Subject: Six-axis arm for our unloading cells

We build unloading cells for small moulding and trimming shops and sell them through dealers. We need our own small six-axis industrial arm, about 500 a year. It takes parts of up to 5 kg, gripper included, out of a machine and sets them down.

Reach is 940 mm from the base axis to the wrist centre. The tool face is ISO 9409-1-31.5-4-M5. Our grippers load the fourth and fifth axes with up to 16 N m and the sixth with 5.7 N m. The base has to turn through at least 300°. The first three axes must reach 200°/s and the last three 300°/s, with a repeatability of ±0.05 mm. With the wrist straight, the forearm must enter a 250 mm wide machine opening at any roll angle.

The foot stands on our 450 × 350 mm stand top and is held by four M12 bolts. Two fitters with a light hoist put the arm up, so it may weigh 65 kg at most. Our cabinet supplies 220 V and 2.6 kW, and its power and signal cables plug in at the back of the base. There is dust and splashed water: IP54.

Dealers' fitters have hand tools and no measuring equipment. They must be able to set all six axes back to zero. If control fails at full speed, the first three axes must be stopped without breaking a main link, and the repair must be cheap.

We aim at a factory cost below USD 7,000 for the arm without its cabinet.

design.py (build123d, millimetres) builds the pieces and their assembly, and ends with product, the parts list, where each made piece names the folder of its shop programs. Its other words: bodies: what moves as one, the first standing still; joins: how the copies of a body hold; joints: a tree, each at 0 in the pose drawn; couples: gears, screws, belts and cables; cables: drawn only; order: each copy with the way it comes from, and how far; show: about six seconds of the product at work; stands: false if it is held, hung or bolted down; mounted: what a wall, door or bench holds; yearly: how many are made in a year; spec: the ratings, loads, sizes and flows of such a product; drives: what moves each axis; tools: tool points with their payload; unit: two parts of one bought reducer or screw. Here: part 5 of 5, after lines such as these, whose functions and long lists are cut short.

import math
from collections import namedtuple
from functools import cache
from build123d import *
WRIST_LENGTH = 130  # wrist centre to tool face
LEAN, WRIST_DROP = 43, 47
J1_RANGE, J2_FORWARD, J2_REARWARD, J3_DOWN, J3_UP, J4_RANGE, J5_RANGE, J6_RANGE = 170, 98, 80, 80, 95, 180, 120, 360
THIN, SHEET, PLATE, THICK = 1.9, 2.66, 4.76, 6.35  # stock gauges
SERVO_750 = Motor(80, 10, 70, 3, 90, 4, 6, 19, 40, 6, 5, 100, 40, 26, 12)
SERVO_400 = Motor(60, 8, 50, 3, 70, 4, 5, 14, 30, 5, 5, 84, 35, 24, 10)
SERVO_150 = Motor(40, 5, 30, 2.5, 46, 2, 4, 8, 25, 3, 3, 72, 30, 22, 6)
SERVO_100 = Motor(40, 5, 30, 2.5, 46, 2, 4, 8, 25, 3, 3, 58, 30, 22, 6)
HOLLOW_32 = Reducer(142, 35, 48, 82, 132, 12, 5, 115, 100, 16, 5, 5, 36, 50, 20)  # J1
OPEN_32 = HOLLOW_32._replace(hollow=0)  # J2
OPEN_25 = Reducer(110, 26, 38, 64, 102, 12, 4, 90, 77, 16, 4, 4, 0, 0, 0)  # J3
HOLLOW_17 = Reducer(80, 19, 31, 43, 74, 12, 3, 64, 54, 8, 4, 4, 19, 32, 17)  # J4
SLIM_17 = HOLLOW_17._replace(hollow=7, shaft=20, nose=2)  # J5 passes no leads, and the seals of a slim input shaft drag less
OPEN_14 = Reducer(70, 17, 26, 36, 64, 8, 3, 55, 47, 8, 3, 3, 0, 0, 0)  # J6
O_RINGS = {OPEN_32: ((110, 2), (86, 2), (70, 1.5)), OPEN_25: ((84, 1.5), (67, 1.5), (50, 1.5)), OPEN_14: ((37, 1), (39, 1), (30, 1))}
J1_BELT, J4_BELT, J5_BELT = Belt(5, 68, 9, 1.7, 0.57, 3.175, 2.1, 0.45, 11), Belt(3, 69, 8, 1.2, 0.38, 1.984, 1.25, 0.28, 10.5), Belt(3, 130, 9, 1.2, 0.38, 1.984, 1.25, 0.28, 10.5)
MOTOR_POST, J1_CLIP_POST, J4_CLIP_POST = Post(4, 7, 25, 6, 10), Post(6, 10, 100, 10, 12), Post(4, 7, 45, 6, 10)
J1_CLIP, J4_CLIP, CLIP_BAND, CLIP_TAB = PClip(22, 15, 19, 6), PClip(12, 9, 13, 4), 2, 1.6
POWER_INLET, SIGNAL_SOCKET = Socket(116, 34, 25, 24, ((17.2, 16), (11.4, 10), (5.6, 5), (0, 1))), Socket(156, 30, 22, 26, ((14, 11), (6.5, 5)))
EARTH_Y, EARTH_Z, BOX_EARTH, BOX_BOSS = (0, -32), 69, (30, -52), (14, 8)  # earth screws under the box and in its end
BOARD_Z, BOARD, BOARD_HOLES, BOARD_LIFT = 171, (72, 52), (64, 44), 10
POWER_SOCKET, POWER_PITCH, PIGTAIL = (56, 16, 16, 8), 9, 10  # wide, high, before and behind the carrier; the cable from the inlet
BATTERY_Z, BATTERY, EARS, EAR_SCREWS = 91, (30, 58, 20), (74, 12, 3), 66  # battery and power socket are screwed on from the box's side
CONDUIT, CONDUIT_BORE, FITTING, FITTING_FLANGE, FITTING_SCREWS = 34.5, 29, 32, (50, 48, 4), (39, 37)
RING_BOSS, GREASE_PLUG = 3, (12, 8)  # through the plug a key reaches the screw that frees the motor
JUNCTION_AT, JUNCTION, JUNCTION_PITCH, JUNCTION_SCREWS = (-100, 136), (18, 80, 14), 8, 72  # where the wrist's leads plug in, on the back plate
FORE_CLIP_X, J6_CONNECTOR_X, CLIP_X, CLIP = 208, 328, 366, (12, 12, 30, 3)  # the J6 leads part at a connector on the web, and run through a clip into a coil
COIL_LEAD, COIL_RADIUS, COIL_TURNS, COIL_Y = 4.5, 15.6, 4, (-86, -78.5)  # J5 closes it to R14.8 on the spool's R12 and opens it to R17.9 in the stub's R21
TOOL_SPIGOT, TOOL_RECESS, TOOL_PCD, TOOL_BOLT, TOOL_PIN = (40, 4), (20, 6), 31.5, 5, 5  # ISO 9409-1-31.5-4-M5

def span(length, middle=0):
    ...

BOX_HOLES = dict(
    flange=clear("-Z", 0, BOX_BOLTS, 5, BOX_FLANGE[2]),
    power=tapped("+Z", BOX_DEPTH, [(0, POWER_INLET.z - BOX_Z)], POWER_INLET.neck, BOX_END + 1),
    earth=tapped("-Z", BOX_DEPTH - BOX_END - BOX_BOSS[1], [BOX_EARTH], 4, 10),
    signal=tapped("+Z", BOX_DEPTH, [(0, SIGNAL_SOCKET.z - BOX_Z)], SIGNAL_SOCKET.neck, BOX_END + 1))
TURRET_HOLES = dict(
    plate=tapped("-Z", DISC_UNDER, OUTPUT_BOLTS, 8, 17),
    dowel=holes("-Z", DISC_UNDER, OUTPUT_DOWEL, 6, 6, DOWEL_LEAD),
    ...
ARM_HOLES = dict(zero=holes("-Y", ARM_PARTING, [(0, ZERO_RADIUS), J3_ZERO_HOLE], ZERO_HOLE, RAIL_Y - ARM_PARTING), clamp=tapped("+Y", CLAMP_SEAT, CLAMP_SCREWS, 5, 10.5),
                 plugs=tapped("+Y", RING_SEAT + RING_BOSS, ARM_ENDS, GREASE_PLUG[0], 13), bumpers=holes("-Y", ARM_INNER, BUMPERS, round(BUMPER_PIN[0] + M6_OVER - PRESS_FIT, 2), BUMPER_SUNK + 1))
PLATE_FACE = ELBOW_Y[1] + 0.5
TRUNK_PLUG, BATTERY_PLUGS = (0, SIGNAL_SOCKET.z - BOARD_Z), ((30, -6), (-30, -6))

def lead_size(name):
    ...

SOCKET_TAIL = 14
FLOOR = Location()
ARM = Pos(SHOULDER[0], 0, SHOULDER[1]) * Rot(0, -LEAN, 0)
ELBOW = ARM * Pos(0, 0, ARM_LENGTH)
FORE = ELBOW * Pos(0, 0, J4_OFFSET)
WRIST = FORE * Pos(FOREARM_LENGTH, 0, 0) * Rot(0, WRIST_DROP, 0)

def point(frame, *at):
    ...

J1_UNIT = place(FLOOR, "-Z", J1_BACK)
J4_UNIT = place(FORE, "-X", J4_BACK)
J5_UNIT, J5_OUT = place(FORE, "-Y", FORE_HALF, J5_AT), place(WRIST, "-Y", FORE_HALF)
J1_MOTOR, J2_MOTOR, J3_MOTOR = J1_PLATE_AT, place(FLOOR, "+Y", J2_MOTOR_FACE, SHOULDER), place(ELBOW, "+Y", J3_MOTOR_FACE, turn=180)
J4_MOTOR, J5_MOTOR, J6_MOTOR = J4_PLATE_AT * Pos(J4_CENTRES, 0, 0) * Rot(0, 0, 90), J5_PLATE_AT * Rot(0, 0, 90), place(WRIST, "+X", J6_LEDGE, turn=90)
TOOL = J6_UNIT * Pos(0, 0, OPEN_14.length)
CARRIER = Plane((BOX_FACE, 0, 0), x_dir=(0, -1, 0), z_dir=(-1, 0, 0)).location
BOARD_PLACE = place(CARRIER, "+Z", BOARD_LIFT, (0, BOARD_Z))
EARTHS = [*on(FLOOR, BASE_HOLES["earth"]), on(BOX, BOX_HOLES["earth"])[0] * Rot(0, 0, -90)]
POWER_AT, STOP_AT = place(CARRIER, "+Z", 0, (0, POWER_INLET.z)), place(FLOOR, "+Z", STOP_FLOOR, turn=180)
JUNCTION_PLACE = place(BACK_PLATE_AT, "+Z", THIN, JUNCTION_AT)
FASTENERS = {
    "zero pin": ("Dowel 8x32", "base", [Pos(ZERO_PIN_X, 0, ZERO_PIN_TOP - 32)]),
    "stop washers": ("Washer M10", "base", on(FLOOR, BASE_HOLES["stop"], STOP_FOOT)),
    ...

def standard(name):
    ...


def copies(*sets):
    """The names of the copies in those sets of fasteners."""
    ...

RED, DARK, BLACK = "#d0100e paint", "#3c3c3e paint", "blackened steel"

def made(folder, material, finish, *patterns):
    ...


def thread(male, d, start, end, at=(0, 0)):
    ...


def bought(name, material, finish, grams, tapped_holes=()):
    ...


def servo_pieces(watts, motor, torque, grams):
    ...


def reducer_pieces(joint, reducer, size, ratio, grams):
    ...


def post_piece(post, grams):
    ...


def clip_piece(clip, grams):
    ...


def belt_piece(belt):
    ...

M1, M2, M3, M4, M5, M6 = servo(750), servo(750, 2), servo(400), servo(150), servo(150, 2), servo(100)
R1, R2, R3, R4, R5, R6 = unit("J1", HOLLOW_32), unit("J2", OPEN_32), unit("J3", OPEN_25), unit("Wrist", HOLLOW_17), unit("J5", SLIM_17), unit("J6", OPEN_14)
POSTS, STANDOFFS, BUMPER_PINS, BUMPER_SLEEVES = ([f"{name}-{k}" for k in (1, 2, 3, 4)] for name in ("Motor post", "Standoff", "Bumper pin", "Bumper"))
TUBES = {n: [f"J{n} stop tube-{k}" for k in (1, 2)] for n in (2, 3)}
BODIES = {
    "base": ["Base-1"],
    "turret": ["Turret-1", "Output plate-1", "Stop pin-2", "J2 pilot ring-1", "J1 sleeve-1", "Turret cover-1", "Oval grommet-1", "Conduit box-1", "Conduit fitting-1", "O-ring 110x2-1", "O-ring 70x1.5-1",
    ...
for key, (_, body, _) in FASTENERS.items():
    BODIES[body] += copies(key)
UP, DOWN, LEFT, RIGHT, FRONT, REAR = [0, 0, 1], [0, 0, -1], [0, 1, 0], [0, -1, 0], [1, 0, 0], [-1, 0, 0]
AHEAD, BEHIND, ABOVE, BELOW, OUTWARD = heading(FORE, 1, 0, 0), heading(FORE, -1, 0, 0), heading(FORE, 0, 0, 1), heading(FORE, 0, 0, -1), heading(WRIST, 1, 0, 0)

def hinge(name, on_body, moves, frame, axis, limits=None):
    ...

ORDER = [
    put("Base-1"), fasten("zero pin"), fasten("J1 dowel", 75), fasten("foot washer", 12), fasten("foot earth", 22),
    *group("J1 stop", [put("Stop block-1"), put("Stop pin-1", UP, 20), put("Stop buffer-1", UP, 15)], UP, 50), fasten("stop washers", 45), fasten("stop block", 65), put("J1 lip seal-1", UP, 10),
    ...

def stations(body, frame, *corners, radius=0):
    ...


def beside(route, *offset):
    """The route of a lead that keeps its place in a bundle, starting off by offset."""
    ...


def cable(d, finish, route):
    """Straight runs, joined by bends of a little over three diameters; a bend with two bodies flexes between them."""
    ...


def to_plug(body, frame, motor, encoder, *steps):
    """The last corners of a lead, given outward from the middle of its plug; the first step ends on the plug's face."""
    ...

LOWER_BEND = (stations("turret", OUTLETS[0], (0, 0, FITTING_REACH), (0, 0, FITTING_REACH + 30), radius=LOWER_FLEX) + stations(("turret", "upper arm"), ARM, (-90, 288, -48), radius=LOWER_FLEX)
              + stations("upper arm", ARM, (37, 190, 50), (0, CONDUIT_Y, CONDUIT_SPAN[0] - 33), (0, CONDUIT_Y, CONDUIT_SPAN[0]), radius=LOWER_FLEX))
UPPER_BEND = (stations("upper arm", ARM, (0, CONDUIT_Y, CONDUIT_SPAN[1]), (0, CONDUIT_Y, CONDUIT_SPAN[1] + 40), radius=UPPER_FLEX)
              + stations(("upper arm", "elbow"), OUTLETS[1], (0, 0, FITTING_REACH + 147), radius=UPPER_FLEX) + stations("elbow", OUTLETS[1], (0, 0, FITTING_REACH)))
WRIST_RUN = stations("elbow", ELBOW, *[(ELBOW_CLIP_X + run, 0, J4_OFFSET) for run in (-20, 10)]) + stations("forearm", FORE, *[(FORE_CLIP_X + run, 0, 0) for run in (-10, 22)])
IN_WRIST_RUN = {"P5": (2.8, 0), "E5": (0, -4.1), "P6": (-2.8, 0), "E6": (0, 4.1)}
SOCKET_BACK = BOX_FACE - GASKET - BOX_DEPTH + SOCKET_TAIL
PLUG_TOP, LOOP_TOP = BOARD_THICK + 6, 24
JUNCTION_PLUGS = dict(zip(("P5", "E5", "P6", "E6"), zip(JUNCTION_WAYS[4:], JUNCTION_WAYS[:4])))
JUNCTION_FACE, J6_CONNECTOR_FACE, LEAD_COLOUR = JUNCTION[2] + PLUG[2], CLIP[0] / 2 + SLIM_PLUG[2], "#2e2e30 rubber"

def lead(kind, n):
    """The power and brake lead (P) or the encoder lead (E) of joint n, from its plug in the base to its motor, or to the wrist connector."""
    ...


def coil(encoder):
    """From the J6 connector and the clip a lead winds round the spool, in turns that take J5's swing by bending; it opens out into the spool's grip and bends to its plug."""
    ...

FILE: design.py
def wrist_lead(kind, n):
    """A lead from the wrist connector through J4 to the J5 motor or the J6 connector."""
    name, encoder = f"{kind}{n}", kind == "E"
    (y, z), v = IN_WRIST_RUN[name], JUNCTION_PLUGS[name][1]
    route = stations("elbow", JUNCTION_PLACE, (0, v, JUNCTION_FACE), (0, v, PLATE_FACE - y)) + beside(WRIST_RUN, *((FORE * Pos(0, y, z)).position - FORE.position))
    if n == 5:
        route += to_plug("forearm", J5_MOTOR, SERVO_150, encoder, (0, 20, 0))
    else:
        route += stations("forearm", FORE, (FORE_CLIP_X + 36, COIL_Y[encoder], COIL_RADIUS + 6 * encoder), *[(J6_CONNECTOR_X - J6_CONNECTOR_FACE - run, COIL_Y[encoder], COIL_RADIUS) for run in (20, 0)])
    return cable(lead_size(name), LEAD_COLOUR, route)


# Supply: the cabinet (220 V, 14 A, 2.6 kW) is left out; it holds the 16 A breaker, the six servo amplifiers, the fused 24 V and 5 V supplies and the stop circuit.
# Its two cables plug into the power inlet and the signal socket, from outside. The inlet has 18 phase, 12 brake and 2 earth poles; its pigtail plugs into the power socket.
# Power socket: six poles for each motor: U, V and W (220 V; peak 14 A for J1 and J2, 8 A for J3, 4 A for J4 to J6), its earth, and 24 V, 0.5 A and return for its brake.
# Leads P1 to P6 carry these; those of J5 and J6 part at the wrist connector, those of J6 again at the J6 connector. A lead is drawn as one cable
# The J1 belt comes off over the leads' plugs in the base, and the J4 belt over those at the wrist connector.
# Earth: a leading contact of the power socket goes to a screw in the base, and a second wire bonds the box; the screw in the foot takes an outside conductor.
# Signal socket: 5 V, 1 A and an RS-485 pair for each encoder, by the trunk to the encoder board and on in leads E1 to E6. Pigtail, trunk and bond have loops that let the box come 150 off.
# Battery pack: 3.6 V, 0.2 mA, through the board's diodes to the encoders' turn counters.
# Stop: the buttons on cabinet and pendant open two contactors, which cut the amplifiers and the brake rail, so that all brakes close.
POWER_FRONT = SHEET + POWER_SOCKET[2]
CABLES = [
    *[lead(kind, n) for n in range(1, 7) for kind in "PE"],
    *[wrist_lead(kind, n) for n in (5, 6) for kind in "PE"],
    coil(False), coil(True),
    cable(PIGTAIL, "black rubber", stations("base", FLOOR, (SOCKET_BACK, 0, POWER_INLET.z), (-304, 0, POWER_INLET.z), (-304, 45, 161), (-303, 0, 206), (-302, -45, 161), (-302, 0, POWER_INLET.z), radius=3.1 * PIGTAIL)
          + stations("base", POWER_AT, (0, 0, POWER_FRONT))),
    cable(6.5, "grey rubber", stations("base", FLOOR, (SOCKET_BACK, 0, SIGNAL_SOCKET.z), (-314, 0, SIGNAL_SOCKET.z), (-314, 0, 198), (-314, 42, 198), (-306, 42, 84), (-300, -42, 84),
                                       (-293, -42, SIGNAL_SOCKET.z), (-293, 0, SIGNAL_SOCKET.z)) + stations("base", BOARD_PLACE, (*TRUNK_PLUG, PLUG_TOP + 3))),
    *[cable(1.6, finish, stations("base", CARRIER, (BATTERY[1] / 2, BATTERY_Z + 8, 10 + k), (38, BATTERY_Z + 8, 10 + k), (38, BOARD_Z - 22, 28 + k))
            + stations("base", BOARD_PLACE, *[(BATTERY_PLUGS[0][0] + k, BATTERY_PLUGS[0][1], level) for level in (18 + k, PLUG_TOP)])) for finish, k in (("red rubber", -1), ("black rubber", 1))],
    cable(3.5, "#9bb82a rubber", stations("base", POWER_AT, (-22, 0, POWER_FRONT), (-22, 0, 40)) + stations("base", FLOOR, (-290, 34, EARTH_Z + 4)) + stations("base", EARTHS[0], (34, 2.2, 2.2), (16, 0, 2.2))),
    cable(3.5, "#9bb82a rubber", stations("base", EARTHS[2], (16, 0, 2.2), (30, 0, 2.2)) + stations("base", FLOOR, (-326, -30, 186), (-326, 28, 186), (-324, 28, EARTH_Z + 3), (-290, -4, EARTH_Z + 3))
          + stations("base", EARTHS[1], (28, 0, 2.2), (16, 0, 2.2))),
    *[cable(CONDUIT - 1, "black plastic", bend) for bend in (LOWER_BEND, UPPER_BEND)]]


product = {
    "name": "Six-axis industrial robot arm, 5 kg, 940 mm reach",
    "yearly": 500,
    "pieces": {
        "Base": made("base", "aluminium A356", DARK),
        "Connector box": made("connector_box", "aluminium A356", DARK, BOX_HOLES["power"], BOX_HOLES["signal"]),
        "Turret": made("turret", "aluminium A356", RED, TURRET_HOLES["reset"]),
        "Upper arm": made("upper_arm", "aluminium A356", RED, ARM_HOLES["plugs"]),
        "Elbow housing": made("elbow_housing", "aluminium A356", RED),
        "Forearm": made("forearm", "aluminium A356", RED),
        "Wrist housing": made("wrist_housing", "aluminium A356", RED),
        "Conduit box": made("conduit_box", "aluminium A356", "#232325 paint"),
        "Elbow hood": made("elbow_hood", "ABS", "#3c3c3e plastic"),
        "Side cover": made("side_cover", "ABS", "#3c3c3e plastic"),
        "Output plate": made("output_plate", "aluminium 6061-T6", "grey anodised aluminium"),
        "Seal ring": made("seal_ring", "aluminium 6061-T6", "black anodised aluminium"),
        "Idle stub": made("idle_stub", "aluminium 6061-T6", "aluminium"),
        "Motor adapter": made("motor_adapter", "aluminium 6061-T6", "aluminium"),
        "Tool flange": made("tool_flange", "steel C45", BLACK),
        "J1 sleeve": made("j1_sleeve", "acetal (POM)", "white plastic"),
        "J4 sleeve": made("j4_sleeve", "aluminium 6061-T6", "anodised aluminium"),
        "Lead spool": made("lead_spool", "PA12", "white plastic"),
        **{f"J{n} stop tube": made(f"j{n}_stop_tube", "mild steel S235", RED) for n in (2, 3)},
        **{name: made(name.lower().replace(" ", "_"), "aluminium 6061-T6", "anodised aluminium") for name in ("J1 pulley", "Wrist pulley", "J5 pulley", "J1 pinion", "J4 pinion", "J5 pinion")},
        **{f"J{n} motor plate": made(f"j{n}_motor_plate", "mild steel S235", "zinc steel") for n in (1, 4, 5)},
        **{f"J{n} ring": made(f"j{n}_ring", "mild steel S235", BLACK) for n in (1, 2, 3)},
        "Wrist ring": made("wrist_ring", "mild steel S235", BLACK),
        **{f"J{n} pilot ring": made(f"j{n}_pilot_ring", "aluminium 6061-T6", "aluminium") for n in (2, 3)},
        "Stop block": made("stop_block", "steel C45", BLACK),
        "Bottom plate": made("bottom_plate", "aluminium 5052-H32", "aluminium"),
        "Board carrier": made("board_carrier", "aluminium 5052-H32", "aluminium"),
        "Turret cover": made("turret_cover", "aluminium 5052-H32", "#232325 paint"),
        "Top plate": made("access_plate", "aluminium 5052-H32", RED),
        "Under plate": made("access_plate", "aluminium 5052-H32", "#232325 paint"),
        "Back plate": made("back_plate", "aluminium 5052-H32", DARK),
        "Conduit clamp": made("conduit_clamp", "acetal (POM)", "black plastic"),
        "Box gasket": made("box_gasket", "rubber EPDM", "black rubber"),
        "Encoder board": made("encoder_board", "FR4", "green"),
        **servo_pieces(750, SERVO_750, 2.39, 3100), **servo_pieces(400, SERVO_400, 1.27, 1650), **servo_pieces(150, SERVO_150, 0.477, 750), **servo_pieces(100, SERVO_100, 0.318, 620),
        **reducer_pieces("J1", HOLLOW_32, 32, 80, (750, 1150, 1700, 800, 50)), **reducer_pieces("J2", OPEN_32, 32, 100, (300, 1000, 1300, 500)), **reducer_pieces("J3", OPEN_25, 25, 80, (160, 380, 520, 250)),
        **reducer_pieces("Wrist", HOLLOW_17, 17, 50, (220, 150, 330, 260, 20)), **reducer_pieces("J5", SLIM_17, 17, 50, (230, 150, 340, 170, 20)),
        **reducer_pieces("J6", OPEN_14, 14, 50, (60, 110, 170, 70)),
        "J1 belt": belt_piece(J1_BELT), "J4 belt": belt_piece(J4_BELT), "J5 belt": belt_piece(J5_BELT),
        "Idle bearing inner": bought("ball bearing 6810-2RS, 50 x 65 x 7", "steel", "steel", 20),
        "Idle bearing outer": bought("ball bearing 6810-2RS, 50 x 65 x 7", "steel", "steel", 32),
        "J1 lip seal": bought("radial shaft seal 190 x 200 x 6", "rubber NBR", "black rubber", 30),
        "J4 lip seal": bought("radial shaft seal 80 x 90 x 5", "rubber NBR", "black rubber", 10),
        "J6 lip seal": bought("radial shaft seal 65 x 80 x 8", "rubber NBR", "black rubber", 18),
        **{f"O-ring {bore}x{cord}": {"bought": f"ORING {bore}x{cord}", "material": "rubber NBR"} for sizes in O_RINGS.values() for bore, cord in sizes},
        "Stop buffer": bought("polyurethane buffer sleeve 12 x 16 x 11", "TPU", "black rubber", 1),
        "Stop pin": bought("hardened dowel pin ISO 8734, 12 x 30", "steel", "steel", 26),
        "Bumper pin": bought("hardened dowel pin ISO 8734, 12 x 45", "steel", "steel", 40),
        "Bumper": bought("polyurethane buffer sleeve 12 x 18 x 10", "TPU", "#d0100e rubber", 2),
        "Hood seal": bought("self-adhesive closed-cell EPDM sponge strip, cut to length", "foam", "black rubber", 8),
        "Lead clip": bought("two-way cable clip, screwed", "PA6", "black plastic", 4),
        "J1 clip": clip_piece(J1_CLIP, 14), "J4 clip": clip_piece(J4_CLIP, 5),
        **{name: bought("screw plug DIN 906 M12 x 1.5, with thread sealant", "steel", RED, 5, [thread(True, GREASE_PLUG[0], 0, -GREASE_PLUG[1])]) for name in ("Grease plug", "Reset plug")},
        "Motor post": post_piece(MOTOR_POST, 8), "J1 clip post": post_piece(J1_CLIP_POST, 67), "J4 clip post": post_piece(J4_CLIP_POST, 15),
        "Standoff": {"bought": "STANDOFF M3x10"}, "Clinch nut": {"bought": "CLINCH M4"}, "Lock washer": {"bought": "DIN137 M4"},
        "Power inlet": bought("circular socket M25, 32 poles with leading earth, 250 V, 7.5 A steady and 20 A peak, IP67, keyed", "zinc", DARK, 85, [thread(True, POWER_INLET.neck, 0, -SOCKET_TAIL)]),
        "Power socket": bought("panel socket, six keyed and latched 6-pole plugs and a leading earth contact, 600 V, 9 A steady and 20 A peak, each contact shrouded", "PA6 V0", "black plastic", 70),
        "Wrist connector": bought("junction connector, four pairs of keyed and latched 6-pole plugs of 2.5 mm pitch, 250 V 5 A, each contact shrouded", "PA6 V0", "black plastic", 45,
                                  [thread(False, 3, 0, 8, (0, v)) for v in span(JUNCTION_SCREWS)]),
        "J6 connector": bought("junction connector, two pairs of keyed and latched 6-pole plugs of 2.5 mm pitch, 250 V 5 A, each contact shrouded", "PA6 V0", "black plastic", 10),
        "Signal socket": bought("circular socket M22, 16 poles, 50 V 3 A, IP67, keyed", "zinc", DARK, 65, [thread(True, SIGNAL_SOCKET.neck, 0, -SOCKET_TAIL)]),
        "Earth lug": bought("ring terminal M4, 2.5 mm2", "copper", "tin", 1),
        "Battery pack": bought("encoder battery pack 3.6 V 5 Ah, two ER14505 primary cells in a holder, with protection and plug", "ABS", "#5a3d8c plastic", 55),
        "Conduit": bought("corrugated polyurethane conduit for robots, NW 29, 34.5 outside, R60 in motion", "TPU", "black plastic", 70),
        "Conduit fitting": bought("flanged conduit fitting NW 29, with its gasket, IP66", "PA6", "black plastic", 28),
        "Oval grommet": bought("split cable grommet 36 x 24, two ways", "silicone", "#dcd6d6 rubber", 8),
        "Round grommet": bought("split cable grommet 18, two ways", "rubber EPDM", "black rubber", 2),
        "J1 bush": bought("split cable grommet 30, ten ways", "rubber EPDM", "black rubber", 9),
        "Entry grommet": bought("split cable grommet 66 x 12, six ways", "rubber EPDM", "black rubber", 6),
        **{name: {"bought": standard(name), "material": "steel", "finish": "steel" if "Dowel" in name else "zinc steel"} for name, _, _ in FASTENERS.values()},
        "Washer M10": bought("small washer ISO 7092, 10.5 x 18 x 1.6, 300 HV", "steel", "zinc steel", 2)},
    "bodies": BODIES,
    # Each reducer's dowel is pressed into the bare link with a cupped punch that sets its height; the output screws draw it into the reducer
    "joins": [
        *[[*copies(key), piece, "press"] for key, piece in (("zero pin", "Base-1"), ("plate dowel", "Output plate-1"))],
        ["Stop pin-1", "Stop block-1", "press"], ["Stop pin-2", "Output plate-1", "press"], ["J2 pilot ring-1", "Turret-1", "press"], ["J3 pilot ring-1", "Elbow housing-1", "press"],
        *[[*copies(f"J{n} dowel"), f"{link}-1", "press"] for n, link in enumerate(("Base", "Upper arm", "Upper arm", "Elbow housing", "Wrist housing", "Tool flange"), 1)],
        *[[name, "Board carrier-1", "press"] for name in STANDOFFS], *[[f"Clinch nut-{k}", "Back plate-1", "press"] for k in (1, 2)],
        ["Idle bearing inner-1", "Idle stub-1", "press"], ["J4 lip seal-1", "Seal ring-1", "press"], ["J6 lip seal-1", "Wrist housing-1", "press"],
        ["J1 lip seal-1", "Base-1", "press"], ["Stop buffer-1", "Stop pin-1", "press"], ["J1 bush-1", "J1 sleeve-1", "press"], ["Hood seal-1", "Elbow hood-1", "glue"],
        *[[pin, "Upper arm-1", "press"] for pin in BUMPER_PINS], *[[*pair, "press"] for pair in zip(BUMPER_SLEEVES, BUMPER_PINS)],
        *[[*pair, "glue"] for n in TUBES for pair in zip(TUBES[n], copies(f"J{n} tubes"))], ["Lead spool-1", "Brake 100 W-1", "snap"],
        ["Oval grommet-1", "Turret-1", "snap"], ["Round grommet-1", "Elbow housing-1", "snap"], ["Entry grommet-1", "Board carrier-1", "snap"]],
    # The ranges are the controller's; J1, J2 and J3 have buffered stops just behind them
    "joints": [
        hinge("J1", "base", "turret", J1_UNIT, UP, [-J1_RANGE, J1_RANGE]),
        hinge("J2", "turret", "upper arm", ARM, LEFT, [LEAN - J2_REARWARD, LEAN + J2_FORWARD]),
        hinge("J3", "upper arm", "elbow", ELBOW, LEFT, [-J3_UP, J3_DOWN]),
        hinge("J4", "elbow", "forearm", J4_UNIT, AHEAD, [-J4_RANGE, J4_RANGE]),
        hinge("J5", "forearm", "wrist", WRIST, LEFT, [-J5_RANGE - WRIST_DROP, J5_RANGE - WRIST_DROP]),
        hinge("J6", "wrist", "flange", TOOL, OUTWARD, [-J6_RANGE, J6_RANGE]),
        hinge("J1 input", "base", "J1 input", J1_UNIT, UP), hinge("J1 rotor", "base", "J1 rotor", J1_MOTOR, UP),
        hinge("J2 rotor", "turret", "J2 rotor", J2_MOTOR, LEFT), hinge("J3 rotor", "elbow", "J3 rotor", J3_MOTOR, LEFT),
        hinge("J4 input", "elbow", "J4 input", J4_UNIT, AHEAD), hinge("J4 rotor", "elbow", "J4 rotor", J4_MOTOR, AHEAD),
        hinge("J5 input", "forearm", "J5 input", J5_UNIT, LEFT), hinge("J5 rotor", "forearm", "J5 rotor", J5_MOTOR, LEFT),
        hinge("J6 rotor", "wrist", "J6 rotor", J6_MOTOR, OUTWARD)],
    "couples": [
        *[{"follows": follows, "drive": joint, "ratio": ratio, "between": [reducer[0][0], reducer[side][0]], "unit": True} for follows, joint, ratio, reducer, side in (
            ("J1 input", "J1", -80, R1, 2), ("J2 rotor", "J2", 101, R2, 1), ("J3 rotor", "J3", -81, R3, 2), ("J4 input", "J4", -50, R4, 2), ("J5 input", "J5", 51, R5, 1), ("J6 rotor", "J6", 51, R6, 1))],
        *[{"follows": f"J{n} rotor", "drive": f"J{n} input", "between": [f"J{n} pinion-1", wheel], "belt": f"J{n} belt-1"} for n, wheel in ((1, "J1 pulley-1"), (4, "Wrist pulley-1"), (5, "J5 pulley-1"))]],
    # Torques: the lesser of the motor's through the gearing at 75% (a belt takes 3% more) and the reducer's own rating. J5: 60:1, 6000 rpm; its load and the wrist's weight ask 18
    "drives": [{"joint": f"J{n}", "by": [motor[1], motor[0]], "rated": rated, "peak": peak, "speed": speed, "brake": True} for n, (motor, rated, peak, speed) in enumerate(
        ((M1, 153, 395, 237), (M2, 178, 433, 267), (M3, 77, 178, 370), (M4, 21, 44, 337), (M5, 20.8, 44, 600), (M6, 7, 23, 588)), 1)],
    "tools": [{"on": "Tool flange-1", "at": point(WRIST, WRIST_LENGTH, 0, 0), "payload_kg": 5}],
    "cables": CABLES,
    "order": ORDER,
    "show": [
        {"move": {"J1": 60, "J2": 60, "J3": 20, "J5": 0}, "seconds": 1.2},
        {"move": {"J2": 80, "J3": 15, "J5": -9, "J6": 90}, "seconds": 0.7},
        {"move": {"J2": 45, "J3": -10, "J5": 10}, "seconds": 0.7},
        {"move": {"J1": -110, "J4": 90, "J5": -100, "J6": -180}, "seconds": 1.4},
        {"move": {"J2": 85, "J3": 10, "J4": 0, "J5": -9}, "seconds": 0.9},
        {"move": {"J1": 0, "J2": 0, "J3": 0, "J5": 0, "J6": 0}, "seconds": 1.3}],
    "stands": False,
    "mounted": ["Base-1"],
    # IP54: the hood has its sponge seal; the flat faces of covers, plates, seal ring and conduit boxes are bedded in liquid gasket, which isn't drawn
    "spec": {"grams": 53000, "volts": 220, "watts": 2600, "ip": 54, "mates": [["Tool flange-1", f"PCD {TOOL_PCD}"]],
             "loads": [{"joint": "J4", "newton_metres": 16}, {"joint": "J5", "newton_metres": 16}, {"joint": "J6", "newton_metres": 5.7}]},
}
